Subject: New benchtop calorimeter for polymer testing

Hello,

Our customers are plastics laboratories that check melting points and resistance to oxidation. We'd like you to design a benchtop differential scanning calorimeter for them: an instrument that heats a sample pan and an empty pan alike and records the difference in the heat they take up. We expect to sell 200 a year, as a mid-priced instrument.

It must run from room temperature to 500 °C, in nitrogen or oxygen, at up to 80 °C/min, and fall from 500 to 100 °C within 30 minutes. Most benches have no cooling water. A heat-flow step of 0.1 mW must show clearly. The pans are aluminium, 6.7 mm across and 1.5 mm high, and are set in with tweezers, so the chamber should open at least 25 mm wide. A dropped pan mustn't get into the cabinet.

Three gas tubes of 6 x 4 mm arrive at the rear at up to 5 bar: oxygen, nitrogen, and a second nitrogen feed to keep the space round the hot parts dry. At 50 mL/min, less than 1 % of the old gas should be left over the pans after 2 minutes. Runs and gas flow are set at the instrument itself.

Power is 230 V ±10 %, 50 Hz, through an IEC 60320 C14 inlet. The data lead has a USB type A plug, and the gas analyser's start lead a three-pole round plug of shell size 14S.

On the bench it may be 520 mm wide, 500 mm deep with its sockets and gas ports, and 300 mm high when closed. Please stay under 20 kg. Front and rear must take a 50 N push, as when leads are plugged in.

The instrument must meet IEC 61010-1. Heating must stop by itself if the controls fail, and nothing that the user touches outside may pass 65 °C with the furnace at 500 °C in a 25 °C room.

Regards

**Design reasoning**

## What the furnace has to do

Three demands pull against each other: heat fast, cool fast without water, and hold 500 °C on weak mains. At 207 V a 500 W heater gives only 500 x 0.9² = 405 W.

One silver furnace block heats both pans. Block, lids and sensor parts hold about 0.31 kg of silver; with the heater that is 310 g x 0.25 + 35 g x 0.5 = 95 J/K. Heating at 80 °C/min then takes 95 x 1.33 = 126 W, plus whatever leaks away.

## Choosing how heat leaves

The block stands on a thin stainless cylinder, which stands on a finned aluminium cooler. The cylinder is 39 mm outside and 33 mm inside, with 24.5 mm of free wall: 24.5/(0.019 x 339) = 3.8 K/W. Foot and gasket bring it to an estimated 4.8 K/W.

| Choice | Taken | Rejected | Why |
|---|---|---|---|
| Heating the pans | one furnace, thin sensor plate | two small furnaces | two heaters and control loops would have to match to 0.1 mW |
| Furnace metal | silver | nickel-plated copper | plated copper isn't expected to last in oxygen at 500 °C; silver's oxide, by its heat and entropy of formation, falls apart above 31,100/66.4 = 468 K, or 195 °C |
| Neck, for fast heating | 3 mm wall | solid 40 mm stub, 35 long | 1.5 K/W leaks 287 W at 500 °C; with 126 W to heat, that makes 413 W and passes 405 W |
| Neck, for fast cooling | 3 mm wall | 1 mm wall | about 13 K/W, or 6.8 with the leak through the insulation beside it; the insulating sleeve stores an estimated 120 g x 0.9/3 = 36 J/K, so (95 + 36) x 6.8 x ln(460/60) ≈ 30 min to 100 °C, with no reserve |
| Air | drawn through the fins and out at the rear | blown at the cooler | warm air would spread over the electronics |
| Cabinet | folded sheet | moulded shell | 200 a year don't repay the moulds |

With the chosen neck, all paths together come to an estimated 3.6 K/W. With the cooler at 40 °C, the fall to 100 °C then takes 95 x 3.6 x ln(460/60) ≈ 12 min, or 16 with the sleeve's 36 J/K. Holding 500 °C, with the cooler at 80 °C, takes 420/3.6 = 117 W. Full-rate heating needs 117 + 126 = 243 W, which leaves 162 W at low mains for the heat that neck and insulation soak up.

The heater is 2 mm sheathed cable, 14 turns between the block's two flanges. It is cemented on, and can't be changed alone: brazed furnace and winding are one spare part.

## Seeing 0.1 mW

Both pans stand on one foil of nickel silver, 0.127 mm thick, on two embossed 7 mm platforms. The foil is brazed between a silver cup and a silver ring with matching oval hollows, so 2 mm of bare foil surrounds each platform's foot. Heat reaches a pan mainly through that foil, and a chromel disc under each platform reads the difference.

The signal is an estimated 1.6 µV/mW, so 0.1 mW gives 0.16 µV. That is why the converter's end of the board sits in a closed steel shield, with an aluminium bar that keeps the thermocouple terminals at one temperature. A stainless buffer plate of 0.61 mm under the cup smooths the heater's pulses. Four screws hold the stack, and its ceramic insulators slide through the furnace floor, so the sensor lifts out upwards once its wires are undone.

## Changing gas over the pans

Oxygen and nitrogen each pass a bulkhead, a filter with check valve and a normally closed solenoid valve. Both valves drain into one gallery, then a flow controller set on the touch screen, then the purge tube. The volume after the valves is an estimated 17 mL. With full mixing, 1 % is left after 4.6 x 17/50 = 1.6 min. The second nitrogen feed passes a restrictor and drillings in the cooler to the space round the furnace.

## A hot core under a cool deck

A microporous sleeve, 16.5 mm thick, surrounds the furnace inside a stainless pot. A thin spun well lines the way down to the lids, and its ledge stops 0.75 mm from the furnace flange, too narrow for a pan. A foam ring closes the gap between tray and deck. The cap carries its own insulation and lies on the deck by weight.

An 80 mm fan draws air past seven grooves (14 faces x 5,890 mm² = 0.082 m²) into a shroud, and blows it through a plenum to 32 rear slots. At an estimated 10 L/s, 117 W warms the air by 117/(0.010 x 1.2 x 1005) ≈ 10 K. Fresh air enters through 36 side slots.

A second thermocouple is to drop a safety relay, but it ends on the same board as the control thermocouple, and the board's circuits aren't in the model yet. A 120 °C cut-out on the cooler sits in series with the heater. It can't save the furnace: 95 K above the room instead of 55, the cooler sheds 117 x 95/55 = 202 W, which puts the furnace at 120 + 202 x 3.6 = 847 °C, above the 800 °C that the brazes stand.

## Making 200 a year

| Pieces | Material | Process and what it asks |
|---|---|---|
| Chassis, cover, ribs, deck | steel DC01, 1.52 mm, painted | laser and press brake: one bend radius, clinch nuts or weld bushes for threads, masked earth points |
| Plenum, shroud, board shield | galvanised steel | laser and four bends each, open corners |
| Furnace block, lids | silver | turned; the block's holes for screws and thermocouples lie 6 mm from its wall, to admit a slim chuck |
| Sensor cup, ring | silver | turned, hollows milled with round ends |
| Sensor plate | nickel silver | small die: shallow, sloping embosses |
| Buffer plate, tray | stainless 304 | laser |
| Thermal resistor, legs | stainless 304; 303 | turned; hexagon bar |
| Pot; well and plug can | stainless 304 | sawn and bored tube; spun with generous radii |
| Cooler, cap, lead guide | aluminium 6061 | turned, drilled; fin grooves as wide as a stock blade |
| Manifold | aluminium 6061 | milled; straight drillings that can be deburred and cleaned for oxygen |
| Bulkheads, cap nuts | brass, nickel-plated | turned from hexagon bar |

Valves, flow controller, fan, supply, relays, screen, connectors, heater cable, thermocouples and insulation are bought, and set the cut-outs and hole patterns.

## Building from the core outwards

1. Braze block, neck and purge tube; wind and cement the heater. Braze the sensor; weld pot, tray and well.
2. Screw the furnace to the cooler. Add thermocouples, insulation and pot, then lower the sensor in from above. Fit the legs.
3. Press nuts and studs into the chassis; fit connectors, screen and gas parts.
4. Set in the duct, slide the cell into its shroud, then fit relays and board. Connect the thermocouple leads before the board's shield goes on.
5. Connect hoses and the other wires, and test for leaks. Lower the cover with its deck, then test earth and insulation.
6. Calibrate with indium and tin.

## Check against the brief

| Target | Verdict |
|---|---|
| 500 °C at 80 °C/min, 230 V ±10 % | to be tested; 243 W plus soak, against 405 W |
| Either gas to 500 °C | missed in oxygen until the nickel silver foil and the brazed joints pass a life test at 500 °C; the silver parts withstand it, and oxidation tests near 200 °C are far milder |
| 500 to 100 °C in 30 min, no water | to be tested; about 12 min, or 16 with an estimate of the heat stored in the insulation |
| 0.1 mW visible | to be tested; 0.16 µV |
| 6.7 mm pans, opening 25 mm | met: 7 mm platforms, 30 mm chamber; the ring leaves 2.65 mm round each pan for tweezers |
| Dropped pan kept out of the cabinet | met: 0.75 mm gap; with the furnace right off centre 1.5 mm, at one point only, against a pan of 6.7 x 1.5 mm |
| Three 6 x 4 tubes, 5 bar | tubes fit; leak test to be done |
| Under 1 % old gas in 2 min | to be tested; 1.6 min |
| Setting at the instrument | met: touch screen |
| C14, USB type A, 14S | C14 inlet and type A socket met, both in the rear wall; the 14S shell has three pins, but the buyer must still tell us the plug's insert pattern and whether it has sockets |
| 520 x 500 x 300 mm | met: 466 x 439 x 265 over screws, gas ports, feet and knob |
| 20 kg | to be weighed; estimate 16.4 kg |
| 50 N push | to be tested; ribs under the cover back both walls |
| 65 °C outside | to be tested; cap estimated at 55 °C with the furnace at 600 °C |
| Heating stops by itself; IEC 61010-1 | not shown; the second thermocouple needs its own converter, limit and relay driver, independent of the controller, before both are tested |
| 200 a year, mid-priced | processes suit the volume; not costed, and 0.31 kg of silver weighs on the price |

Three trade-offs remain. Silver lets block, lids, sensor cup and ring withstand oxygen at 500 °C, and raises the price. Before release, the nickel silver foil and the brazed joints, which hold copper, must pass a life test there. Nickel silver against chromel follows no standard thermocouple table, so every instrument needs its own calibration. The floor sags an estimated 1.0 mm under the cell, which leaves 1.4 of the foam ring's 2.4 mm of squeeze.

design.py (build123d, millimetres) builds the pieces and their assembly, and ends with product, the parts list, where each made piece names the folder of its shop programs. Its other words: bodies: what moves as one, the first standing still; joins: how the copies of a body hold; joints: a tree, each at 0 in the pose drawn; after: joints that move first; holds_by: the pair that keeps a setting, or hand, or load; loose: taken away before the rest moves; cables: drawn only; order: each copy with the way it comes from, and how far; show: about six seconds of the product at work; comes_out: pulls right out; in_place: wound, tied or threaded where it sits; yearly: how many are made in a year; spec: the ratings, loads, sizes and flows of such a product. Part 1 of 2:

FILE: design.py
"""Benchtop heat-flux differential scanning calorimeter. The rear wall lies at y = 0."""
from math import cos, radians, sin, tan

from build123d import *


# Cabinet; heights count from the underside of the chassis
W, D, H = 460, 420, 210
T, R = 1.52, 1.5                                    # sheet, inside radius of all bends
BEND, SEAM = R + T, 0.5                             # seams leave room for the brake's scatter and the powder
BEVEL_H, BEVEL_ANGLE = 24, 30
SLOPE = tan(radians(BEVEL_ANGLE))
BEVEL_Y = D - BEVEL_H / SLOPE
KNEE = BEND * tan(radians(BEVEL_ANGLE / 2))         # a bevel's bend begins so far before its corner
HALF = W / 2 - T                                    # half the floor, whose lips the cover's sides spring against
WALL = HALF - SEAM                                  # half a wall
REAR_H, FRONT_H = H - T - 1, H - BEVEL_H - T / cos(radians(BEVEL_ANGLE))
RETURN, LIP = 14, 20                                # flanges of the walls and of the floor
RIB, RIB_L, RIB_GAPS = 16, 430, (1, 0.2)            # angles under the cover that back both walls; the front one is its stop
PADS = [(x, 8.5) for x in (-200, 200)]              # the cover rests on them at the rear
FOOT_H, FOOT_IN = 15, 27
FEET = [(s * (W / 2 - FOOT_IN), y) for s in (-1, 1) for y in (FOOT_IN, D - FOOT_IN)]
COVER_SCREWS = [(26, 10), (D - 26, 10)]             # y, z
SLOT_W, REAR_SLOT, REAR_PITCH, ROW_PITCH, ROW_Z, STAGGER_Z = 3, 36, 47.5, 23.5, 81.5, 91.5
SIDE_SLOT, SIDE_Y, SIDE_PITCH, SIDE_ROWS = 41, 148, 75, (37, 47, 57, 77, 87, 97)
BUSH_H, EARTH_BUSH_H = 18, 25
DECK_X, DECK_W, DECK_H, DECK_Y = 95, 190, BUSH_H + T, 398
BUSHES = [(x, y) for x in (-75, 75) for y in (40, 350)]
CLEAR, WIDE = {2: 2.2, 3: 3.4, 4: 4.5}, 5.5         # clearance holes; wide ones for M4 across bends and welds
WASHER_T, LUG_T = 0.5, 0.8
TAP_DRILL = {2: 1.6, 3: 2.5, 4: 3.3, 5: 4.2, 10: 9}
CLINCH = {3: (4.2, 6.3, 1.5), 4: (5.4, 7.9, 2), 6: (8.7, 11.1, 4)}      # shank, body, height

# Rear wall: x, z
GAS_PORTS = [(30, 37), (82, 37), (82, 14)]          # oxygen, nitrogen, shield gas
INLET, INLET_BODY, INLET_SCREWS, FLANGE_T = (155, 50), (48, 28), [(0, -20), (0, 20)], 3
C14_X, FUSE_X, ROCKER_X = -15, -1, 13
C14_PINS = [(C14_X + 2, 7), (C14_X + 2, -7), (C14_X - 2, 0)]    # IEC 60320 C14: live, neutral, earth
USB, USB_SCREWS = (155, 86), [(-14, 0), (14, 0)]
ROUND, ROUND_BODY = (202, 85), 19
ROUND_SCREWS = [(x, y) for x in (-11.5, 11.5) for y in (-11.5, 11.5)]   # MIL-DTL-5015 shell size 14S
ROUND_PINS, PIN_D = [(3.3 * cos(radians(a)), 3.3 * sin(radians(a))) for a in (30, 150, 270)], 1.6

# Gas bulkhead for 6 x 4 tube, with M10 x 1 threads
GAS_THREAD, RELIEF_D, RELIEF_W = 10, 8.4, 2
BULK_AF, BULK_HEX, BULK_SHANK, BULK_THREAD, BULK_L, BULK_BORE = 14.287, 3.5, 12, 10.5, 17, 2.5
CONE_D, CONE_L, NIPPLE_D, NIPPLE_TIP, THREAD_LEAD = 8, 3.5, 4.4, (3.8, 1), 0.7
NUT_AF, NUT_L, NUT_Z, NUT_THREAD, NUT_BORE, NUT_HOLE = 12.7, 12, 5, 8.5, 10, 6.2
NUT_CONE = [(11, NUT_L), (12.5, 7), (15, 6.3), (15, 0.7), (12.5, 0)]    # diameter, z: the nose, and the chamfers of the corners
BULK_CHAMFER = [(14, BULK_HEX), (17, BULK_HEX - 0.9)]
PORT, PORT_THREAD, PORT_DRILL = 5, 6, 8             # M5 gas ports

# Furnace
CELL = (DECK_X, 240)
BLOCK_D, BARREL_D, CHAMBER_D, BLOCK_H = 40, 36, 30, 39
BLOCK_FLANGE, WINDING, HEATER_D = 3, 28, 2
SHOULDER = 2 * BLOCK_FLANGE + WINDING
FLOOR_Z, FLOOR_T, LAP, SEAT_D, SEAT_Z, LID_T = 21, 12, 5, 33, 36.5, 1.5
SEAT_LEAD, BARREL_LEAD, SKIRT_LEAD = (1.2, 1), (1, 0.9), (2, 1.7)       # cones that centre a lid set down 1.4 aside: on the diameter, high
OUTER_LID_H, LID_PLAY, STEM_D, STEM_H, BUTTON_D, BUTTON_H, VENT_D, VENT_Y = 11, 0.4, 3, 3, 6, 1.5, 1.5, 9
PURGE_Y, PURGE_D, PURGE_BORE, PURGE_L, SOCKET, BRAZE_GAP = 13.3, 3, 2, 150, 8, 0.1
PROBES, PROBE_D, PROBE_HOLE, PROBE_L, PROBE_SLEEVE = [(-6, -6.5), (6, -6.5)], 1.5, 1.6, 140, 15
PROBE_DEPTH, PROBE_PLAY = 10, 0.5                   # the tips have room to grow; probes and screws lie 6 from the wall, for a slim chuck
STACK_D, BUFFER_T, CUP_H, CUP_BASE, PLATE_T, RING_H = 25, 0.61, 4.5, 2.5, 0.127, 2.5
HOLLOW, PLATFORMS, PLATFORM_D, PLATFORM_H, PLATFORM_ANGLE = (22, 12), [(-5, 0), (5, 0)], 7, 0.5, 45
STACK_SCREWS, STACK_THREAD, STACK_DRILL = [(x, y) for x in (-2.8, 2.8) for y in (-8.5, 8.5)], 6.5, 7.5
INSULATOR_D, INSULATOR_HOLE, INSULATOR_CLEAR, INSULATOR_BORES = 2.5, 2.6, 2.9, (-0.55, 0.55)
RESISTOR_D, RESISTOR_BORE, RESISTOR_H, FOOT_D, FOOT_T = 39, 33, 35, 60, 4   # 4.8 K/W with the gasket
LAND_D, LAND_H, RECESS_D = 41, 1.5, 41.1            # the foot stands on a narrow land, and is free to dish as it warms
GASKET_T, GASKET_SEATED = 0.5, 0.41                 # under the 2.8 MPa of four disc springs
RESISTOR_SCREWS = [(25 * cos(radians(a)), 25 * sin(radians(a))) for a in (45, 135, 225, 315)]

# Cooler, pot and cap
COOLER_D, ROOT_D, COOLER_BORE, BASE_T, HEAD_T, SPIGOT_H = 100, 50, 32, 10, 12, 13
GROOVES, GROOVE_W, FIN_T = 7, 4, 1.5
HEAD_Z = BASE_T + GROOVES * (GROOVE_W + FIN_T) - FIN_T
COOLER_H = HEAD_Z + HEAD_T + SPIGOT_H
LEGS, LEG_AF, LEG_H, LEG_STUD, LEG_THREAD, LEG_NECK = [(x, y) for x in (-27, 27) for y in (-27, 27)], 9.525, 47, 9, 5, 3.8
LEAD_X, LEAD_D, LEAD_SEAT, LEAD_HOLE, LEAD_TUBE = 34, 8, 8.3, 9.5, 80    # the heater's tube is seated in the head, and clears the fins
CUTOUT_XY, LUG_XY = (0, 36), (0, -36)
LEAD_L = BLOCK_FLANGE + RESISTOR_H - LAND_H + GASKET_SEATED + LEAD_TUBE
PORT_X, SHIELD_D, SHIELD_Z, SPOT_D, SPOT_T = -33, 2.5, HEAD_Z + HEAD_T / 2, 10, 0.5     # shield-gas port, with a flat seat
GUIDE_D, GUIDE_T, GUIDE_SPIGOT, GUIDE_PLAY = 50, 3, (31.8, 4), 0.6
GUIDE_SCREWS, GUIDE_THREAD, GUIDE_DRILL = [(-20.5, 0), (20.5, 0)], 6, 7.5
TERMINALS, TERMINALS_T, TERMINAL_SCREWS, POLES = (-36, 0), 11, [(0, -14), (0, 14)], (-7.5, -2.5, 2.5, 7.5)
SCREW_THREAD, SCREW_DRILL = 9.5, 11.5               # depths of blind M3 and M4 holes
POT_D, POT_WALL, POT_SCREWS, POT_SCREW_Z, POT_THREAD, POT_DRILL = 88.9, 3, (90, 210, 330), 4, 7.5, 9
POT_MOUTH, POT_SEAL, POT_PLAY = 86, 84.5, 0.2       # the screw holes lie in the mouth, which clears the O-ring
POT_BORES = [(POT_MOUTH, 0), (POT_MOUTH, 6), (POT_SEAL, 8), (POT_SEAL, SPIGOT_H + 0.5)]
POT_Z, SPIGOT_STEP = HEAD_Z + HEAD_T, 5.8
CORD, GLAND_Z, GLAND_W = 2, POT_Z + 8.5, 2.65
MOUTH_D, SPIGOT_D, GLAND_D = POT_MOUTH - POT_PLAY, POT_SEAL - POT_PLAY, POT_SEAL - 2 * 0.8 * CORD       # 20 % squeeze
OPENING, TRAY_D, TRAY_T = 101, 120, 0.91            # the tray and its foam ring shut the deck's opening
SEAL_D, SEAL_BORE, SEAL_T, SEAL_SQUEEZE = 119, 102, 8, 0.3
POT_H = H + BUSH_H - (1 - SEAL_SQUEEZE) * SEAL_T - TRAY_T - (T + LEG_H + POT_Z)
SPIN_T, SPIN_R, WELL, WELL_HOLE, CAN = 0.38, 1.5, (46, 35, 56), 41.5, (42, 20, 62)      # spun cups: bore, depth, flange
LINER_D, LINER_BORE, LINER_H = 81, 48, 100
CAP_D, CAP_T, CAP_SPIGOT_D, CAP_SPIGOT_H, CAP_VENT = 116, 7, 98, 1.5, (38, 0)
CAN_SCREWS, CAN_THREAD, CAN_DRILL = [(27 * cos(radians(a)), 27 * sin(radians(a))) for a in (60, 180, 300)], 5.5, 6.5
CHAMFER = 1
KNOB_D, KNOB_NECK, KNOB_H, KNOB_HEAD, KNOB_BORE, KNOB_SEAT = 24, 14, 13, 4, 8, 4.5

# Duct from the cooler's fins to the rear slots
FAN, FAN_T, FAN_BORE, FAN_AT, FAN_Y = 80, 25, 76, (88, 123), 110
FAN_SCREWS = [(x, y) for x in (-35.75, 35.75) for y in (-35.75, 35.75)]
POSTS, POST_H = [(-95, 25), (-95, 92), (56, 25), (97, 92)], 75
PLENUM_X, PLENUM_W, PLENUM_H = 9, 252, 113
SHROUD_Z, SHROUD_W, SHROUD_H, SHROUD_L, SHROUD_GAP = 52, 108, 118, 94, 1.5

# Units on the floor and on the front wall
MANIFOLD, MANIFOLD_SIZE, GALLERY_Z = (-32, 100), (42, 38.1, 22), 8
VALVES, VALVE_INLET, VALVE_SCREW, ORIFICE, STROKE = (-11, 11), -5.5, 13, 1.5, 1
MANIFOLD_SCREWS, VALVE_THREAD, VALVE_DRILL = [(0, -13), (0, 13)], 7, 8.5
METER, METER_SCREWS, METER_H = (MANIFOLD[0], 186), [(-8, -20), (8, 20)], 42
SUPPLY, SUPPLY_SCREWS = (176, 130), [(0, -27.5), (0, 27.5)]
RELAY, RELAY_FLANGE, RELAY_SCREWS = (188, 245), 3, [(0, -23.8), (0, 23.8)]      # the floor takes its 3 W
SAFETY, SAFETY_H, SAFETY_FLANGE, SAFETY_SCREWS = (188, 318), 47, 2.5, [(-30, 0), (30, 0)]
SAFETY_POLES = [(x, y) for x in (-15, 15) for y in (-8, 8)]     # contact, coil
BOARD, BOARD_SIZE, BOARD_T, STANDOFF_H = (-135, 230), (130, 90), 1.6, 10
BOARD_SCREWS = [(x, y) for x in (-60, 60) for y in (-40, 40)]
PLUGS = {"power": (-47, -38), "fan": (-34, -39), "oxygen": (-23, -39), "nitrogen": (-13, -39), "accessory": (-2.5, -39), "usb": (12, -39),
         "screen": (-38, 39), "flow": (-14, 39), "relay": (5, 39), "safety": (15, 39),
         "overheat": (59, -24), "control": (59, -8), "sensor": (59, 20)}
BAR_X, BAR_SIZE, PAD_T = 57, (12.7, 62, 4), 3       # isothermal bar under the thermocouples' terminals
SHIELD_X, SHIELD_L, SHIELD_W, SHIELD_H, SHIELD_SCREWS = 52, 62, 126, 30, [(0, -53), (0, 53)]
NOTCH_Y, NOTCH_W, NOTCH_H = 20, 20, 8               # the thermocouples' leads enter the shield
SCREEN, WINDOW, SCREEN_STUDS = (-115, 105), (156, 88), [(x, y) for x in (-93, 93) for y in (-45, 45)]
EARTHS = [(110, 40 + 20 * i) for i in range(6)]     # a stud each for inlet, deck, cover, supply, cooler and heater
COVER_EARTH, DECK_EARTH = (150, 100), (150, 60)
WALL_SADDLES = [(x, 64) for x in (105, 0, -105)]
SADDLES = [(-150, 120, 90), (-75, 135, 180), (5, 272, 180), (135, 195, -90), (150, 375, 180), (-20, 360, 180), (-130, 325, -90)]  # x, y, heading
INLET_TABS = [(18, 7), (18, -7), (-17, 0)]          # live after fuse and switch, neutral after the switch, earth
SUPPLY_POLES, RELAY_POLES = (-19, -9.5, 0, 9.5, 19), [(x, y) for y in (-22, 22) for x in (-14, 14)]
FITTING_L, FILTER_L, ELBOW_L, METER_L, VALVE_BASE = 14, 30, 16, 76, 10
HOSE_D, HOSE_BORE, GRIP = 4, 2.5, 10                # push-in sockets for 4 mm tube
LINK_L = METER[1] - METER_L / 2 - (MANIFOLD[1] + MANIFOLD_SIZE[0] / 2 + FITTING_L) + 2 * GRIP

UP, DOWN = (Align.CENTER, Align.CENTER, Align.MIN), (Align.CENTER, Align.CENTER, Align.MAX)


def about(centre, points):
    return [(centre[0] + x, centre[1] + y) for x, y in points]


FLOOR_NUTS = about(RELAY, RELAY_SCREWS) + about(SAFETY, SAFETY_SCREWS)
WALL_NUTS = about(INLET, INLET_SCREWS) + about(ROUND, ROUND_SCREWS)
FLOOR_M4 = about(MANIFOLD, [(y, x) for x, y in MANIFOLD_SCREWS]) + POSTS + about(CELL, LEGS)
FLOOR_M3 = about(SUPPLY, SUPPLY_SCREWS) + about(METER, METER_SCREWS)
SHIELD = (BOARD[0] + SHIELD_X, BOARD[1])


# ---- Features that many pieces share

def strip(plane, corners, length):
    """Sheet bent round its outer corners, which turn left, and drawn out to both sides of the plane."""
    with BuildSketch(plane) as section:
        with BuildLine():
            Polyline(corners)
            offset(amount=T, side=Side.LEFT, kind=Kind.INTERSECTION)
        make_face()
        for corner in corners[1:-1]:
            fillet(section.vertices().sort_by_distance(corner)[1], R)
            fillet(section.vertices().sort_by_distance(corner)[0], BEND)
    return extrude(section.sketch, length / 2, both=True)


def box(width, height, depth):
    """Sheet with its base on z = 0 and four flanges, two of which lap the edges of the others."""
    with BuildPart() as body:
        for plane, span, base, flange in ((Plane.XZ, width, height, height - 2 * (T + SEAM)), (Plane.YZ, height, width, width)):
            add(strip(plane, [(-span / 2, depth), (-span / 2, 0), (span / 2, 0), (span / 2, depth)], base - 2 * BEND))
            with BuildSketch(plane), Locations((0, (BEND + depth) / 2)), GridLocations(span - T, 0, 2, 1):
                Rectangle(T, depth - BEND)
            extrude(amount=flange / 2, both=True)
    return body.part


def relieve(end, width, length):
    """Narrows a bevel's bend at both edges, up to the point end (y, z) on its slope."""
    with Locations(Pos(0, *end) * Rot(-BEVEL_ANGLE, 0, 0)), GridLocations(width, 0, 2, 1):
        Box(2 * BEND, length, 2 * length, align=(Align.CENTER, Align.MAX, Align.CENTER), mode=Mode.SUBTRACT)


def turned(*profile):
    """A body turned about z from corners (diameter, z)."""
    with BuildPart() as body:
        with BuildSketch(Plane.XZ):
            Polygon([(d / 2, z) for d, z in profile], align=None)
        revolve(axis=Axis.Z)
    return body.part


def cup_line(bore, depth, flange):
    """The inside of a flanged cup, from the middle of its bottom."""
    with BuildLine() as inside:
        FilletPolyline((0, 0), (bore / 2, 0), (bore / 2, depth), (flange / 2, depth), radius=SPIN_R)
    return inside.wire()


def spun(*cup):
    with BuildPart() as body:
        with BuildSketch(Plane.XZ):
            with BuildLine():
                offset(cup_line(*cup), SPIN_T, side=Side.RIGHT)
            make_face()
        revolve(axis=Axis.Z)
    return body.part


def hexagon(af, z0, z1):
    with BuildPart() as bar:
        with BuildSketch(Plane.XY.offset(z0)):
            RegularPolygon(af / 2, 6, major_radius=False)
        extrude(amount=z1 - z0)
    return bar.part


def holes(plane, points, d, depth):
    """Plain holes into the face that the plane lies on."""
    with Locations(plane), Locations(*points):
        Cylinder(d / 2, depth, align=DOWN, mode=Mode.SUBTRACT)


def drilled(plane, points, d, depth):
    """Blind holes that end in the drill's point."""
    with Locations(plane), Locations(*points):
        add(turned((0, 0), (d, 0), (d, -depth), (0, -depth - 0.3 * d)), mode=Mode.SUBTRACT)


def tapped(plane, points, d, thread, depth):
    drilled(plane, points, TAP_DRILL[d], depth)
    holes(plane, points, d, thread)


def under(z):
    """An underside; its y runs against the piece's."""
    return Plane((0, 0, z), x_dir=(1, 0, 0), z_dir=(0, 0, -1))


def flipped(points):
    return [(x, -y) for x, y in points]


def radial(angle, d, z):
    return Plane(Rot(0, 0, angle) * Pos(d / 2, 0, z) * Rot(0, 90, 0))


# ---- Sheet metal

def make_chassis():
    with BuildPart() as chassis:
        add(strip(Plane.YZ, [(RETURN, REAR_H), (0, REAR_H), (0, 0), (D, 0), (D, FRONT_H),
                             (D - RETURN, FRONT_H + RETURN * SLOPE)], 2 * (WALL - BEND)))
        add(strip(Plane.XZ.offset(-D / 2), [(-HALF, LIP), (-HALF, 0), (HALF, 0), (HALF, LIP)], D - 2 * RETURN - 2))
        add(strip(Plane.XY.offset(REAR_H / 2), [(-WALL, RETURN), (-WALL, 0), (WALL, 0), (WALL, RETURN)], REAR_H - 2 * BEND))
        add(strip(Plane.XY.offset(FRONT_H / 2), [(WALL, D - RETURN), (WALL, D), (-WALL, D), (-WALL, D - RETURN)], FRONT_H - 2 * BEND))
        with BuildSketch(Plane.XZ):                 # rear wall
            for z, columns, rows in ((ROW_Z, 5, 4), (STAGGER_Z, 4, 3)):
                with Locations((0, z + ROW_PITCH * (rows - 1) / 2)), GridLocations(REAR_PITCH, ROW_PITCH, columns, rows):
                    SlotOverall(REAR_SLOT, SLOT_W)
            with Locations(INLET):
                RectangleRounded(INLET_BODY[0] + 0.4, INLET_BODY[1] + 0.4, 1)
            with Locations(USB):
                RectangleRounded(13.5, 6, 0.5)
        extrude(amount=-T, mode=Mode.SUBTRACT)
        holes(Plane.XZ, GAS_PORTS, GAS_THREAD + 0.5, T)
        holes(Plane.XZ, [ROUND], ROUND_BODY + 0.5, T)
        holes(Plane.XZ, WALL_NUTS, CLINCH[3][0], T)
        holes(Plane.XZ, about(USB, USB_SCREWS), CLEAR[3], T)
        front = Plane.XZ.offset(T - D)              # screen window
        with BuildSketch(front), Locations(SCREEN):
            RectangleRounded(*WINDOW, 2)
        extrude(amount=-T, mode=Mode.SUBTRACT)
        holes(front, about(SCREEN, SCREEN_STUDS), 3, T)
        floor = Plane.XY.offset(T)                  # fixings in the floor
        holes(floor, FEET, CLINCH[6][0], T)
        holes(floor, FLOOR_NUTS, CLINCH[4][0], T)
        holes(floor, about(BOARD, BOARD_SCREWS) + about(SHIELD, SHIELD_SCREWS), CLINCH[3][0], T)
        holes(floor, FLOOR_M4, CLEAR[4], T)
        holes(floor, FLOOR_M3, CLEAR[3], T)
        holes(floor, EARTHS, 4, T)
        holes(Plane.YZ.offset(HALF), COVER_SCREWS, CLINCH[4][0], 2 * HALF)
    return chassis.part


def make_cover():
    knee, wide = BEVEL_Y - KNEE, (BEVEL_Y + BEND / SLOPE, H - BEND)
    with BuildPart() as cover:
        add(strip(Plane.YZ, [(D, H - BEVEL_H), (BEVEL_Y, H), (0, H)], W - 2 * (T + SEAM)))
        relieve(wide, W, D)
        add(strip(Plane.XZ.offset(-knee / 2), [(W / 2, 0), (W / 2, H), (-W / 2, H), (-W / 2, 0)], knee))
        with BuildSketch(Plane.YZ.offset(W / 2 - T), Plane.YZ.offset(-W / 2)):
            Polygon((knee, 0), (D, 0), (D, H - BEVEL_H), wide, (knee, H - BEND), align=None)
        extrude(amount=T)
        fillet(cover.edges().filter_by(Axis.X).group_by(Axis.Z)[0], R)
        with BuildSketch(Plane.YZ):
            with Locations(*[(SIDE_Y, z) for z in SIDE_ROWS]), GridLocations(SIDE_PITCH, 0, 3, 1):
                SlotOverall(SIDE_SLOT, SLOT_W)
        extrude(amount=W / 2, both=True, mode=Mode.SUBTRACT)
        holes(Plane.YZ.offset(W / 2), COVER_SCREWS, WIDE, W)
        top = Plane.XY.offset(H)                    # holes under the deck
        holes(top, [CELL], TRAY_D + 6, T)
        holes(top, about((DECK_X, 0), BUSHES), WIDE, T)
        holes(top, [COVER_EARTH], 4, T)
        holes(top, [DECK_EARTH], 12, T)
    return cover.part


def make_cover_rib():
    """Hangs just behind a wall's top flange, and takes a push on that wall"""
    return strip(Plane.YZ, [(RIB, 0), (0, 0), (0, -RIB)], RIB_L)

def make_deck():
    """Stands on the cover at z = 0; its skirts hang over the cover's rear and front edges."""
    half, rear, front = DECK_W / 2, -T - SEAM, D + T + SEAM
    start, knee = rear + BEND + T, DECK_Y - KNEE    # small reliefs stay open at the corners
    nose, wide = DECK_H - (front - DECK_Y) * SLOPE, (DECK_Y + BEND / SLOPE, DECK_H - BEND)
    skirt = (front, -BEVEL_H - T)
    with BuildPart() as deck:
        add(strip(Plane.YZ, [skirt, (front, nose), (DECK_Y, DECK_H), (rear, DECK_H), (rear, -T)], DECK_W))
        with Locations((0, rear + BEND, DECK_H)), GridLocations(DECK_W, 0, 2, 1):   # room for the sides
            Box(2 * BEND, knee - rear - BEND, T, align=(Align.CENTER, Align.MIN, Align.MAX), mode=Mode.SUBTRACT)
        with Locations((0, knee, 0)), GridLocations(DECK_W, 0, 2, 1):
            Box(2 * (T + SEAM), D, H, align=(Align.CENTER, Align.MIN, Align.CENTER), mode=Mode.SUBTRACT)
        relieve(wide, DECK_W, 20)
        add(strip(Plane.XZ.offset(-(start + knee) / 2), [(half, 0), (half, DECK_H), (-half, DECK_H), (-half, 0)], knee - start))
        with BuildSketch(Plane.YZ.offset(half - T), Plane.YZ.offset(-half)):        # the sides follow the cover
            Polygon((0, 0), (BEVEL_Y, 0), (front, (BEVEL_Y - front) * SLOPE), (front, nose), wide, (0, DECK_H - BEND), align=None)
        extrude(amount=T)
        holes(Plane.XY.offset(DECK_H), [(0, CELL[1])], OPENING, T)          # furnace opening
    return deck.part

def make_plenum():
    """Leads the fan's air to all the rear slots"""
    base, floor = Plane.XZ.offset(T - FAN_Y), T + POST_H
    with BuildPart() as plenum:
        with Locations(Plane.XZ.offset(-FAN_Y)), Locations((PLENUM_X, floor + PLENUM_H / 2)):
            add(box(PLENUM_W, PLENUM_H, FAN_Y - T - SEAM))
        holes(base, [FAN_AT], FAN_BORE, T)
        holes(base, about(FAN_AT, FAN_SCREWS), CLINCH[4][0], T)
        holes(Plane.XY.offset(floor + T), POSTS, CLINCH[4][0], T)
    return plenum.part


def make_shroud():
    """Makes the fan draw its air through the fins and round the pot"""
    base = Plane.XZ.offset(-FAN_Y - FAN_T)
    with BuildPart() as shroud:
        with Locations(base), Locations(Pos(CELL[0], SHROUD_Z + SHROUD_H / 2) * Rot(180, 0, 0)):
            add(box(SHROUD_W, SHROUD_H, SHROUD_L))
        holes(base, [FAN_AT], FAN_BORE, T)
        holes(base, about(FAN_AT, FAN_SCREWS), CLEAR[4], T)
        for z, d in ((SHROUD_Z + T, COOLER_D), (SHROUD_Z + SHROUD_H, POT_D)):
            holes(Plane.XY.offset(z), [CELL], d + 2 * SHROUD_GAP, T)
    return shroud.part


def make_board_shield():
    """Keeps hum and draughts off the converters and their cold junctions"""
    with BuildPart() as shield:
        with Locations(under(SHIELD_H)):
            add(box(SHIELD_L, SHIELD_W, SHIELD_H - SEAM))
        with Locations((-SHIELD_L / 2, 0)):         # bridges the board
            Box(2 * T, BOARD_SIZE[1] + 2, STANDOFF_H + BOARD_T, align=UP, mode=Mode.SUBTRACT)
        with Locations((SHIELD_L / 2, NOTCH_Y)):
            Box(2 * T, NOTCH_W, NOTCH_H, align=UP, mode=Mode.SUBTRACT)
        holes(Plane.XY.offset(SHIELD_H), SHIELD_SCREWS, CLEAR[3], T)
    return shield.part


# ---- Furnace and sensor

def make_furnace_block():
    spigot, ceiling, top = RESISTOR_BORE - BRAZE_GAP, FLOOR_Z - FLOOR_T, BLOCK_FLANGE + WINDING
    with BuildPart() as block:
        add(turned((0, ceiling), (CHAMBER_D, ceiling), (CHAMBER_D, -LAP), (spigot, -LAP), (spigot, 0), (BLOCK_D, 0),
                   (BLOCK_D, BLOCK_FLANGE), (BARREL_D, BLOCK_FLANGE), (BARREL_D, top), (BLOCK_D, top), (BLOCK_D, SHOULDER),
                   (BARREL_D, SHOULDER), (BARREL_D, BLOCK_H - BARREL_LEAD[1]), (BARREL_D - BARREL_LEAD[0], BLOCK_H),
                   (SEAT_D + SEAT_LEAD[0], BLOCK_H), (SEAT_D, BLOCK_H - SEAT_LEAD[1]), (SEAT_D, SEAT_Z),
                   (CHAMBER_D, SEAT_Z), (CHAMBER_D, FLOOR_Z), (0, FLOOR_Z)))
        floor = Plane.XY.offset(FLOOR_Z)
        tapped(floor, STACK_SCREWS, 2, STACK_THREAD, STACK_DRILL)
        holes(floor, PLATFORMS, INSULATOR_CLEAR, FLOOR_T)
        holes(floor, [(0, PURGE_Y)], PURGE_BORE, FLOOR_T)
        drilled(under(ceiling), [(0, -PURGE_Y)], PURGE_D + BRAZE_GAP, SOCKET)
        drilled(under(ceiling), flipped(PROBES), PROBE_HOLE, PROBE_DEPTH)
    return block.part


def make_thermal_resistor():
    foot = LAND_H + FOOT_T
    with BuildPart() as resistor:
        add(turned((RESISTOR_BORE, 0), (LAND_D, 0), (LAND_D, LAND_H), (FOOT_D, LAND_H), (FOOT_D, foot), (RESISTOR_D, foot),
                   (RESISTOR_D, RESISTOR_H), (RESISTOR_BORE, RESISTOR_H)))
        fillet(resistor.edges().filter_by(GeomType.CIRCLE).group_by(Axis.Z)[2].sort_by(SortBy.RADIUS)[0], 0.4)
        holes(Plane.XY.offset(foot), RESISTOR_SCREWS, CLEAR[3], FOOT_T)
    return resistor.part


def make_purge_tube():
    with BuildPart() as tube:
        Cylinder(PURGE_D / 2, PURGE_L, align=DOWN)
        Hole(PURGE_BORE / 2)
    return tube.part


def stack_disc(height):
    with BuildPart() as disc:
        Cylinder(STACK_D / 2, height, align=UP)
        holes(Plane.XY.offset(height), STACK_SCREWS, CLEAR[2], height)
    return disc.part


def make_buffer_plate():
    with BuildPart() as plate:
        add(stack_disc(BUFFER_T))
        holes(Plane.XY.offset(BUFFER_T), PLATFORMS, INSULATOR_CLEAR, BUFFER_T)
    return plate.part


def make_sensor_cup():
    with BuildPart() as cup:
        add(stack_disc(CUP_H))
        with BuildSketch(Plane.XY.offset(CUP_BASE)):
            SlotOverall(*HOLLOW)
        extrude(amount=CUP_H, mode=Mode.SUBTRACT)
        holes(Plane.XY.offset(CUP_BASE), PLATFORMS, INSULATOR_HOLE, CUP_BASE)
    return cup.part


def platform(z):
    """The emboss that stands on the level z of the sensor plate: 0 is its underside, PLATE_T its top."""
    foot = PLATFORM_D + 2 * PLATFORM_H / tan(radians(PLATFORM_ANGLE))
    return turned((0, z), (foot, z), (PLATFORM_D, z + PLATFORM_H), (0, z + PLATFORM_H))


def make_sensor_plate():
    with BuildPart() as plate:
        add(stack_disc(PLATE_T))
        with Locations(*PLATFORMS):
            add(platform(PLATE_T))
            add(platform(0), mode=Mode.SUBTRACT)
    return plate.part


def make_sensor_ring():
    with BuildPart() as ring:
        add(stack_disc(RING_H))
        with BuildSketch():
            SlotOverall(*HOLLOW)
        extrude(amount=RING_H, mode=Mode.SUBTRACT)
    return ring.part


def lid_top(z):
    """Corners of a lid's button, for tweezers."""
    return [(STEM_D, z), (STEM_D, z + STEM_H), (BUTTON_D, z + STEM_H), (BUTTON_D, z + STEM_H + BUTTON_H), (0, z + STEM_H + BUTTON_H)]


def make_inner_lid():
    rim = SEAT_D - LID_PLAY
    with BuildPart() as lid:
        add(turned((0, 0), (rim - SEAT_LEAD[0], 0), (rim, SEAT_LEAD[1]), (rim, LID_T), *lid_top(LID_T)))
        holes(Plane.XY.offset(LID_T), [(0, -VENT_Y)], VENT_D, LID_T)
    return lid.part


def make_outer_lid():
    bore, roof = BARREL_D + LID_PLAY, OUTER_LID_H - LID_T
    with BuildPart() as lid:
        add(turned((0, roof), (bore, roof), (bore, SKIRT_LEAD[1]), (bore + SKIRT_LEAD[0], 0), (BLOCK_D, 0), (BLOCK_D, OUTER_LID_H),
                   *lid_top(OUTER_LID_H)))
        holes(Plane.XY.offset(OUTER_LID_H), [(0, VENT_Y)], VENT_D, LID_T)
    return lid.part


# ---- Cooler, pot and cap

def make_cooler():
    with BuildPart() as cooler:
        add(turned((COOLER_BORE, 0), (COOLER_D, 0), (COOLER_D, POT_Z), (MOUTH_D, POT_Z), (MOUTH_D, POT_Z + SPIGOT_STEP),
                   (SPIGOT_D, POT_Z + SPIGOT_STEP + CHAMFER), (SPIGOT_D, GLAND_Z), (GLAND_D, GLAND_Z), (GLAND_D, GLAND_Z + GLAND_W),
                   (SPIGOT_D, GLAND_Z + GLAND_W), (SPIGOT_D, COOLER_H - CHAMFER), (SPIGOT_D - CHAMFER, COOLER_H),
                   (RECESS_D, COOLER_H), (RECESS_D, COOLER_H - LAND_H), (COOLER_BORE, COOLER_H - LAND_H)))
        with Locations(*[(0, 0, BASE_T + i * (GROOVE_W + FIN_T)) for i in range(GROOVES)]):
            add(turned((ROOT_D, 0), (COOLER_D, 0), (COOLER_D, GROOVE_W), (ROOT_D, GROOVE_W)), mode=Mode.SUBTRACT)
        top, base = Plane.XY.offset(COOLER_H), Plane.XY.offset(BASE_T)
        tapped(top, RESISTOR_SCREWS, 3, SCREW_THREAD, SCREW_DRILL)
        holes(top, [(LEAD_X, 0)], LEAD_SEAT, COOLER_H)
        holes(under(0), [(LEAD_X, 0)], LEAD_HOLE, HEAD_Z - GROOVE_W)
        drilled(top, [(PORT_X, 0)], SHIELD_D, COOLER_H - SHIELD_Z)
        port = radial(180, COOLER_D, SHIELD_Z)
        holes(port, [(0, 0)], SPOT_D, SPOT_T)
        tapped(port, [(0, 0)], PORT, SPOT_T + PORT_THREAD, COOLER_D / 2 + PORT_X + SHIELD_D)
        for angle in POT_SCREWS:
            tapped(radial(angle, MOUTH_D, POT_Z + POT_SCREW_Z), [(0, 0)], 3, POT_THREAD, POT_DRILL)
        holes(base, LEGS, LEG_THREAD, BASE_T)
        holes(base, [CUTOUT_XY, LUG_XY], 4, BASE_T)
        tapped(under(0), GUIDE_SCREWS + about(TERMINALS, TERMINAL_SCREWS), 3, GUIDE_THREAD, GUIDE_DRILL)
    return cooler.part


def make_lead_guide():
    """Carries the glands of both thermocouples, steadies the long tubes, and keeps draughts out of the cooler's bore."""
    spigot, top = GUIDE_SPIGOT
    with BuildPart() as guide:
        add(turned((0, -GUIDE_T), (GUIDE_D, -GUIDE_T), (GUIDE_D, 0), (spigot, 0), (spigot, top), (0, top)))
        for points, d in (([(0, PURGE_Y)], PURGE_D + GUIDE_PLAY), (PLATFORMS, INSULATOR_D + GUIDE_PLAY), (PROBES, PORT), (GUIDE_SCREWS, CLEAR[3])):
            holes(Plane.XY.offset(top), points, d, top + GUIDE_T)
    return guide.part


def make_leg():
    tip = LEG_H + LEG_STUD
    with BuildPart() as leg:
        add(hexagon(LEG_AF, 0, LEG_H))
        add(turned((0, LEG_H), (LEG_NECK, LEG_H), (LEG_NECK, LEG_H + RELIEF_W), (LEG_THREAD, LEG_H + RELIEF_W),
                   (LEG_THREAD, tip - THREAD_LEAD), (LEG_THREAD - 2 * THREAD_LEAD, tip), (0, tip)))
        tapped(under(0), [(0, 0)], 4, SCREW_THREAD, SCREW_DRILL)
    return leg.part


def make_pot():
    bore = POT_D - 2 * POT_WALL
    with BuildPart() as pot:
        add(turned(*POT_BORES, (bore, POT_BORES[-1][1]), (bore, POT_H), (POT_D, POT_H), (POT_D, 0)))
        for angle in POT_SCREWS:
            holes(radial(angle, POT_D, POT_SCREW_Z), [(0, 0)], CLEAR[3], POT_WALL)
    return pot.part


def make_tray():
    """Catches what is dropped or spilt at the deck's opening."""
    with BuildPart() as tray:
        Cylinder(TRAY_D / 2, TRAY_T, align=UP)
        Hole(WELL[0] / 2 + SPIN_R)
    return tray.part


def make_well():
    """Clads the liner's bore; its ledge closes round the block's upper flange."""
    with BuildPart() as well:
        add(spun(*WELL))
        holes(Plane.XY, [(0, 0)], WELL_HOLE, SPIN_T)
    return well.part


def make_sealing_ring():
    """Drawn free; tray and deck squeeze it, by enough to follow the floor's sag."""
    with BuildPart() as ring:
        Cylinder(SEAL_D / 2, SEAL_T, align=UP)
        Hole(SEAL_BORE / 2)
    return ring.part


def make_cap():
    with BuildPart() as cap:
        add(turned((4, -CAP_SPIGOT_H), (CAP_SPIGOT_D - 2 * CHAMFER, -CAP_SPIGOT_H), (CAP_SPIGOT_D, CHAMFER - CAP_SPIGOT_H),
                   (CAP_SPIGOT_D, 0), (CAP_D, 0), (CAP_D, CAP_T - CHAMFER), (CAP_D - 2 * CHAMFER, CAP_T), (4, CAP_T)))
        holes(Plane.XY.offset(CAP_T), [CAP_VENT], SHIELD_D, CAP_T + CAP_SPIGOT_H)
        tapped(under(-CAP_SPIGOT_H), CAN_SCREWS, 3, CAN_THREAD, CAN_DRILL)
    return cap.part


def make_plug_can():
    """Shuts in the cap's insulation, and leads the cap into the well."""
    with BuildPart() as can:
        add(spun(*CAN))
        holes(Plane.XY.offset(CAN[1]), CAN_SCREWS, CLEAR[3], SPIN_T)
    return can.part


def make_knob():
    neck = KNOB_H - KNOB_HEAD
    with BuildPart() as knob:
        add(turned((0, 0), (KNOB_NECK, 0), (KNOB_NECK, neck), (KNOB_D, neck), (KNOB_D, KNOB_H - CHAMFER),
                   (KNOB_D - 2 * CHAMFER, KNOB_H), (0, KNOB_H)))
        with Locations((0, 0, KNOB_H)):
            CounterBoreHole(CLEAR[4] / 2, KNOB_BORE / 2, KNOB_H - KNOB_SEAT)
    return knob.part


# ---- Gas and electrical pieces

def make_bulkhead():
    d, neck, lead = GAS_THREAD, BULK_HEX + RELIEF_W, THREAD_LEAD
    with BuildPart() as bulkhead:
        add(turned((0, -BULK_SHANK), (d - 2 * lead, -BULK_SHANK), (d, lead - BULK_SHANK), (d, -RELIEF_W), (RELIEF_D, -RELIEF_W), (RELIEF_D, neck),
                   (d, neck), (d, BULK_THREAD - lead), (d - 2 * lead, BULK_THREAD), (CONE_D, BULK_THREAD), (NIPPLE_D, BULK_THREAD + CONE_L),
                   (NIPPLE_D, BULK_L - NIPPLE_TIP[1]), (NIPPLE_TIP[0], BULK_L), (0, BULK_L)))
        add(hexagon(BULK_AF, 0, BULK_HEX))
        add(turned(*BULK_CHAMFER, (BULK_CHAMFER[1][0], BULK_HEX)), mode=Mode.SUBTRACT)
        Hole(BULK_BORE / 2)
        tapped(under(-BULK_SHANK), [(0, 0)], PORT, PORT_THREAD, PORT_DRILL)
    return bulkhead.part


def make_cap_nut():
    """Squeezes the wall of a 6 x 4 tube by a quarter on the cone, a third of a turn before it would meet the hexagon."""
    with BuildPart() as nut:
        add(hexagon(NUT_AF, 0, NUT_L))
        add(turned((0, 0), *NUT_CONE[::-1], (0, NUT_L)), mode=Mode.INTERSECT)
        Hole(NUT_HOLE / 2)
        holes(under(0), [(0, 0)], TAP_DRILL[GAS_THREAD], NUT_BORE)
        holes(under(0), [(0, 0)], GAS_THREAD, NUT_THREAD)
    return nut.part


def make_manifold():
    """Each inlet rises beside a valve's seat; both seats drain into one gallery, which runs through to be deburred and flushed."""
    length, width, height = MANIFOLD_SIZE
    top = Plane.XY.offset(height)
    with BuildPart() as manifold:
        Box(*MANIFOLD_SIZE, align=UP)
        drilled(top, [(x, y) for x in VALVES for y in (0, VALVE_INLET)], ORIFICE + 0.5, height - GALLERY_Z)
        tapped(top, [(x, y) for x in VALVES for y in (-VALVE_SCREW, VALVE_SCREW)], 3, VALVE_THREAD, VALVE_DRILL)
        tapped(Plane.XZ.offset(width / 2), [(x, GALLERY_Z) for x in VALVES], PORT, PORT_THREAD, width / 2 + VALVE_INLET)
        for angle in (0, 180):
            tapped(radial(angle, length, GALLERY_Z), [(0, 0)], PORT, PORT_THREAD, length / 2 + 1)
        tapped(under(0), MANIFOLD_SCREWS, 4, SCREW_THREAD, SCREW_DRILL)
    return manifold.part


def make_isothermal_bar():
    """Keeps all the cold junctions and their sensor at one temperature"""
    with BuildPart() as bar:
        Box(*BAR_SIZE, align=DOWN)
    return bar.part


def make_control_board():
    with BuildPart() as board:
        Box(*BOARD_SIZE, BOARD_T, align=UP)
        holes(Plane.XY.offset(BOARD_T), BOARD_SCREWS, 3.2, BOARD_T)
    return board.part


# ---- Bought: fasteners

def cross_recess(d, z):
    with BuildPart() as recess:
        Box(d, d / 4, d / 2, align=DOWN)
        Box(d / 4, d, d / 2, align=DOWN)
        add(turned((0, 0), (d, 0), (d / 3, -d / 2), (0, -d / 2)), mode=Mode.INTERSECT)
    return Pos(0, 0, z) * recess.part


def make_pan_screw(d, length):
    head, height = {2: (4, 1.6), 3: (5.6, 2.4), 4: (8, 3.1)}[d]
    with BuildPart() as screw:
        Cylinder(head / 2, height, align=UP)
        fillet(screw.edges().sort_by(Axis.Z)[-1], 0.55 * height)
        Cylinder(d / 2, length, align=DOWN)
        add(cross_recess(d, height), mode=Mode.SUBTRACT)
    return screw.part


def make_inlet_screw():
    with BuildPart() as screw:
        add(turned((0, 0), (5.5, 0), (3, -1.25), (3, -8), (0, -8)))
        add(cross_recess(3, 0), mode=Mode.SUBTRACT)
    return screw.part


def make_knob_screw():
    with BuildPart() as screw:
        add(turned((0, 4), (7, 4), (7, 0), (4, 0), (4, -12), (0, -12)))
        add(hexagon(3, 1.8, 4), mode=Mode.SUBTRACT)
    return screw.part


def make_nut(d, af, height):
    with BuildPart() as nut:
        add(hexagon(af, 0, height))
        Hole(d / 2)
    return nut.part


def make_clinch_nut(d):
    shank, body, height = CLINCH[d]
    return turned((d, -0.9), (shank, -0.9), (shank, 0), (body, 0), (body, height), (d, height))


def make_sleeve(d, bore, height):
    """Studs, pins, washers, standoffs and bushes."""
    return turned((bore, 0), (d, 0), (d, height), (bore, height))

def make_post():
    with BuildPart() as post:
        add(hexagon(7, 0, POST_H))
        Cylinder(2, POST_H + 6, align=UP)
        holes(under(0), [(0, 0)], 4, 10)
    return post.part


def make_ring_terminal():
    with BuildPart() as terminal:
        Cylinder(4, LUG_T, align=UP)
        with Locations((8, 0, 0)):
            Box(12, 4, LUG_T, align=UP)
        Hole(2.15)
    return terminal.part


def make_cover_pad():
    return turned((0, 0), (8, 0), (6.7, -1), (0, -1))


def make_foot():
    with BuildPart() as foot:
        add(turned((0, -FOOT_H), (21, -FOOT_H), (28, 0), (0, 0)))
        fillet(foot.edges().sort_by(Axis.Z)[0], 2.5)
        Cylinder(3, 10, align=UP)
    return foot.part

# ---- Bought: rear connectors, with z = 0 on the wall

def make_mains_module():
    face = FLANGE_T + 1
    with BuildPart() as module:
        with BuildSketch() as flange:
            Polygon((29, -12.5), (29, 12.5), (0, 25), (-29, 12.5), (-29, -12.5), (0, -25), align=None)
            fillet(flange.vertices(), 4)
        extrude(amount=FLANGE_T)
        fillet(module.edges().group_by(Axis.Z)[-1], 0.8)
        with BuildSketch():
            RectangleRounded(51, 27, 2)
        extrude(amount=face)
        with BuildSketch():
            RectangleRounded(*INLET_BODY, 1)
        extrude(amount=-24)
        with BuildSketch(Plane.XY.offset(face)):
            with Locations((C14_X, 0)):             # takes an IEC 60320 C13 plug
                Polygon((8.2, -12.2), (8.2, 12.2), (-3.5, 12.2), (-8.2, 7.5), (-8.2, -7.5), (-3.5, -12.2), align=None)
            with Locations((FUSE_X, 0)):
                Rectangle(9, 24)
            with Locations((ROCKER_X, 0)):
                Rectangle(14, 22)
        extrude(amount=-17, mode=Mode.SUBTRACT)
        with Locations(*[(x, y, FLANGE_T) for x, y in INLET_SCREWS]):
            CounterSinkHole(1.6, 2.75, counter_sink_angle=90)
        with Locations(*[(x, y, -24) for x, y in INLET_TABS]):
            Box(4.8, 0.8, 8, align=DOWN)
    return module.part


def make_inlet_pin():
    with BuildPart() as pin:
        Box(4, 2, 15, align=UP)
        chamfer(pin.edges().group_by(Axis.Z)[-1], 0.5)
    return pin.part


def make_fuse_drawer():
    with BuildPart() as drawer:
        Box(8.8, 23.8, 17, align=UP)
        with Locations((0, 0, 17)), GridLocations(0, 17, 1, 2):
            Box(3, 3, 1, align=DOWN, mode=Mode.SUBTRACT)
        Box(4.5, 20.2, 2.8, align=UP, mode=Mode.SUBTRACT)       # a 5 x 20 fuse snaps in
        with Locations((0, 0, 2.8)):
            Cylinder(2.6, 20.2, rotation=(90, 0, 0), mode=Mode.SUBTRACT)
    return drawer.part


def make_fuse():
    with BuildPart() as fuse:
        Cylinder(2.45, 20)
        with Locations((0, 0, -7.5), (0, 0, 7.5)):
            Cylinder(2.6, 5)
    return fuse.part


def make_rocker():
    """Pivots about x."""
    with BuildPart() as rocker:
        with BuildSketch(Plane.YZ):
            Polygon((-9.5, -3), (9.5, -3), (9.5, 5), (0, 3), (-9.5, 2), align=None)
        extrude(amount=6, both=True)
        Cylinder(1.5, 14, rotation=(0, 90, 0))
    return rocker.part


def make_usb_socket():
    with BuildPart() as socket:
        with BuildSketch(Plane.XY.offset(-T)):
            SlotOverall(37, 10)
        extrude(amount=-8)
        with Locations((0, 0, -T)):
            Box(18, 10, 30, align=DOWN)
        Box(13.1, 5.7, T, align=DOWN)
        Box(12.5, 5.1, 9, align=DOWN, mode=Mode.SUBTRACT)       # takes a 12 x 4.5 USB type A plug
        with Locations((0, 0, -9)):                 # moulded round the tongue's foot
            Box(14, 6.6, 4, align=DOWN, mode=Mode.SUBTRACT)
        holes(Plane.XY.offset(-T), USB_SCREWS, 3, 8)
    return socket.part


def make_usb_tongue():
    with BuildPart() as tongue:
        Box(14, 6.6, 4, align=DOWN)
        with Locations((0, 1, 0)):
            Box(11.1, 1.8, 8.5, align=UP)
    return tongue.part


def make_round_socket():
    with BuildPart() as shell:
        with BuildSketch():
            RectangleRounded(30, 30, 3)
        extrude(amount=FLANGE_T)
        add(turned((0, -10), (ROUND_BODY, -10), (ROUND_BODY, 0), (22.2, 0), (22.2, 14.3), (21, 15), (0, 15)))
        holes(Plane.XY.offset(15), [(0, 0)], 17.5, 11)
        Hole(7.5)
        Cylinder(8.5, 3, mode=Mode.SUBTRACT)
        holes(Plane.XY.offset(FLANGE_T), ROUND_SCREWS, 3.2, FLANGE_T)
    return shell.part


def make_socket_pin():
    with BuildPart() as pin:
        add(turned((0, -12), (PIN_D, -12), (PIN_D, 12), (0, 12)))
        Cylinder(PIN_D, 2)                          # collar
    return pin.part


def make_socket_insert():
    with BuildPart() as insert:
        add(turned((0, -10), (15, -10), (15, 5), (0, 5)))
        Cylinder(8.5, 3)                            # rib that lies in the shell's groove
        with Locations(*ROUND_PINS):
            add(make_socket_pin(), mode=Mode.SUBTRACT)
    return insert.part


# ---- Bought: furnace parts

def make_heater():
    """Twin-core sheathed cable, close wound from its blind end down; its cold end leads through the cooler."""
    r = HEATER_D / 2
    with BuildPart() as heater:
        with BuildSketch(Plane.XZ):
            with Locations((BARREL_D / 2 + r, WINDING / 2)), GridLocations(0, HEATER_D, 1, WINDING // HEATER_D):
                Circle(r - 0.02)
            with Locations((BARREL_D / 2 + r / 2, WINDING / 2)):    # the cement is drawn with it, and its turns as rings
                Rectangle(r, WINDING)
        revolve(axis=Axis.Z)
        with BuildLine() as lead:
            FilletPolyline((BARREL_D / 2 + r, 0, HEATER_D), (LEAD_X, 0, HEATER_D), (LEAD_X, 0, -LEAD_L), radius=6)
        with BuildSketch(Plane(lead.line @ 0, z_dir=lead.line % 0)):
            Circle(r - 0.1)
        sweep()
    return heater.part


def make_insulator():
    with BuildPart() as tube:
        Cylinder(INSULATOR_D / 2, PROBE_L, align=DOWN)
        holes(Plane.XY, [(0, y) for y in INSULATOR_BORES], 0.6, PROBE_L)
    return tube.part


def make_thermocouple():
    end = -PROBE_L - PROBE_SLEEVE
    return turned((0, 0), (PROBE_D, 0), (PROBE_D, -PROBE_L), (4, -PROBE_L), (4, end), (0, end))


def make_gland():
    with BuildPart() as gland:
        add(turned((0, -4), (PORT, -4), (PORT, 0), (6, 0), (6, 6), (0, 6)))
        add(hexagon(8, 0, 3))
        add(hexagon(8, 5, 11))
        Hole(PROBE_D / 2)
    return gland.part


def make_terminal_block():
    with BuildPart() as terminals:
        Box(18, 36, TERMINALS_T, align=UP)
        with Locations(*[(x, y, TERMINALS_T) for x in (-4, 4) for y in POLES]):
            Cylinder(1.8, 2, align=UP)
        holes(Plane.XY.offset(TERMINALS_T), TERMINAL_SCREWS, CLEAR[3], TERMINALS_T)
    return terminals.part


def make_liner():
    with BuildPart() as liner:
        add(turned((72, 0), (LINER_D, 0), (LINER_D, LINER_H), (LINER_BORE, LINER_H), (LINER_BORE, 10), (72, 10)))
        with Locations((LEAD_X - 6, 0, 0)):         # notch for the heater's end
            Box(18, 8, RESISTOR_H + 8, align=UP, mode=Mode.SUBTRACT)
    return liner.part


def make_cap_plug():
    with BuildPart() as plug:
        Cylinder(CAN[0] / 2 - 0.2, CAN[1], align=UP)
        chamfer(plug.edges().sort_by(Axis.Z)[0], SPIN_R)
    return plug.part


def make_pan():
    return turned((0, 0), (6.7, 0), (6.7, 1.5), (6.4, 1.5), (6.4, 0.15), (0, 0.15))


def make_cutout():
    with BuildPart() as cutout:
        add(hexagon(16, 0, 3))
        add(turned((0, -6), (4, -6), (4, 3), (15, 3), (15, 13), (0, 13)))
        with Locations((-5, 0, 13), (5, 0, 13)):
            Box(0.8, 4.8, 8, align=UP)
    return cutout.part


# ---- Bought: gas parts

def make_fitting(af, length):
    """M5 stud at one end, push-in socket at the other: also the body of check valve and restrictor."""
    with BuildPart() as fitting:
        add(hexagon(af, 0, 5))
        add(turned((0, -4), (PORT, -4), (PORT, 5), (af, 5), (af, length), (0, length)))
        Hole(HOSE_BORE / 2)
        holes(Plane.XY.offset(length), [(0, 0)], HOSE_D, GRIP)
    return fitting.part


def make_gallery_plug():
    with BuildPart() as stopper:
        add(hexagon(8, 0, 4))
        Cylinder(PORT / 2, 4, align=DOWN)
    return stopper.part


def make_elbow():
    with BuildPart() as elbow:
        Sphere(4.6)
        Cylinder(4, ELBOW_L, align=UP)
        add(hexagon(9, ELBOW_L - 7, ELBOW_L))
        Cylinder(4.5, ELBOW_L, align=UP, rotation=(0, -90, 0))
        Sphere(1.3, mode=Mode.SUBTRACT)
        for mouth, d in ((Plane.XY.offset(ELBOW_L), PURGE_D), (radial(180, 2 * ELBOW_L, 0), HOSE_D)):
            holes(mouth, [(0, 0)], PURGE_BORE, ELBOW_L)
            holes(mouth, [(0, 0)], d, GRIP)
    return elbow.part


def make_valve_body():
    with BuildPart() as valve:
        Box(20, 34, VALVE_BASE, align=UP)
        Box(18, 18, 36, align=UP)
        add(turned((ORIFICE, 0), (0, 0), (0, 21 + STROKE), (6.2, 21 + STROKE), (6.2, 8), (13, 8), (13, 4), (3, 4), (3, 5), (ORIFICE, 5)),
            mode=Mode.SUBTRACT)
        holes(Plane.XY.offset(4), [(0, VALVE_INLET)], ORIFICE, 4)
        holes(under(0), [(0, 0), (0, -VALVE_INLET)], 5, 0.8)
        holes(Plane.XY.offset(VALVE_BASE), [(0, -VALVE_SCREW), (0, VALVE_SCREW)], 3.2, VALVE_BASE)
    return valve.part


def make_flow_controller():
    """Meter and proportional valve in one; the flow is set on the screen."""
    with BuildPart() as controller:
        Box(24, 56, METER_H, align=UP)
        with Locations((0, 0, GALLERY_Z)):
            Cylinder(5, METER_L, rotation=(90, 0, 0))
        for angle in (-90, 90):
            holes(radial(angle, METER_L, GALLERY_Z), [(0, 0)], HOSE_BORE, METER_L / 2)
            holes(radial(angle, METER_L, GALLERY_Z), [(0, 0)], HOSE_D, GRIP)
        holes(under(0), flipped(METER_SCREWS), 3, 7)
    return controller.part


def make_hose(start, end, reach):
    """From the mouth of one socket, its origin, to the mouth of another; it keeps its heading for a reach at each."""
    far = Plane(start.inverse() * end)
    with BuildPart() as hose:
        with BuildLine():
            Line((0, 0, -GRIP), (0, 0, 2))
            Bezier((0, 0, 2), (0, 0, reach[0]), far.offset(reach[1]).origin, far.offset(2).origin)
            Line(far.offset(2).origin, far.offset(-GRIP).origin)
        with BuildSketch(Plane.XY.offset(-GRIP)):
            Circle(HOSE_D / 2)
            Circle(HOSE_BORE / 2, mode=Mode.SUBTRACT)
        sweep()
    return hose.part


# ---- Bought: electrical units

def make_supply():
    with BuildPart() as supply:
        Box(82, 99, 30, align=UP)
        with Locations((0, -42.5, 16)):
            Box(82, 14, 14, align=UP, mode=Mode.SUBTRACT)
        with Locations(*[(x, -42.5, 16) for x in SUPPLY_POLES]):
            Cylinder(3, 2, align=UP)
        holes(under(0), SUPPLY_SCREWS, 3, 7)
    return supply.part


def make_relay():
    with BuildPart() as relay:
        Box(44, 57, 23, align=UP)
        with Locations((0, 0, RELAY_FLANGE)), GridLocations(0, 50, 1, 2):
            Box(11, 14, 20, align=UP, mode=Mode.SUBTRACT)
        with Locations(*[(x, y, 23) for x, y in RELAY_POLES]):
            Cylinder(3.5, 2, align=UP)
        holes(Plane.XY.offset(RELAY_FLANGE), RELAY_SCREWS, CLEAR[4], RELAY_FLANGE)
    return relay.part


def make_safety_relay():
    with BuildPart() as relay:
        Box(68.5, 33.5, SAFETY_FLANGE, align=UP)
        Box(50.5, 33.5, SAFETY_H, align=UP)
        with Locations(*[(x, y, SAFETY_H) for x, y in SAFETY_POLES]):
            Box(6.3, 0.8, 9, align=UP)
        holes(Plane.XY.offset(SAFETY_FLANGE), SAFETY_SCREWS, CLEAR[4], SAFETY_FLANGE)
    return relay.part


def make_thermal_pad():
    with BuildPart() as pad:
        Box(*BAR_SIZE[:2], PAD_T, align=DOWN)
    return pad.part


def make_saddle():
    """Cables run along x."""
    with BuildPart() as saddle:
        Box(20, 20, 2, align=UP)
        Box(5, 20, 16, align=UP)
        with Locations((0, 0, 2)):
            Box(5, 17, 12.5, align=UP, mode=Mode.SUBTRACT)
    return saddle.part


def make_fan_frame():
    with BuildPart() as frame:
        with BuildSketch():
            RectangleRounded(FAN, FAN, 4)
            Circle(FAN_BORE / 2, mode=Mode.SUBTRACT)
        extrude(amount=FAN_T)
        holes(Plane.XY.offset(FAN_T), FAN_SCREWS, CLEAR[4], FAN_T)
        with Locations((0, 0, FAN_T)):
            Cylinder(16, 3, align=DOWN)
            Box(FAN - 2, 4, 3, align=DOWN)
            Box(4, FAN - 2, 3, align=DOWN)
            Cylinder(4, 18, align=DOWN)
    return frame.part


def make_fan_rotor():
    with BuildPart() as rotor:
        add(turned((0, 2), (32, 2), (32, 21.8), (8.1, 21.8), (8.1, 6.9), (0, 6.9)))
        with Locations((0, 0, 12)), PolarLocations(25, 7):
            Box(22, 20, 1.2, rotation=(40, 0, 0))
    return rotor.part


def make_screen():
    with BuildPart() as screen:
        with BuildSketch():
            RectangleRounded(196, 105, 3)
        extrude(amount=2)
        Box(170, 102, 14, align=UP)
        holes(Plane.XY.offset(2), SCREEN_STUDS, CLEAR[3], 2)
    return screen.part
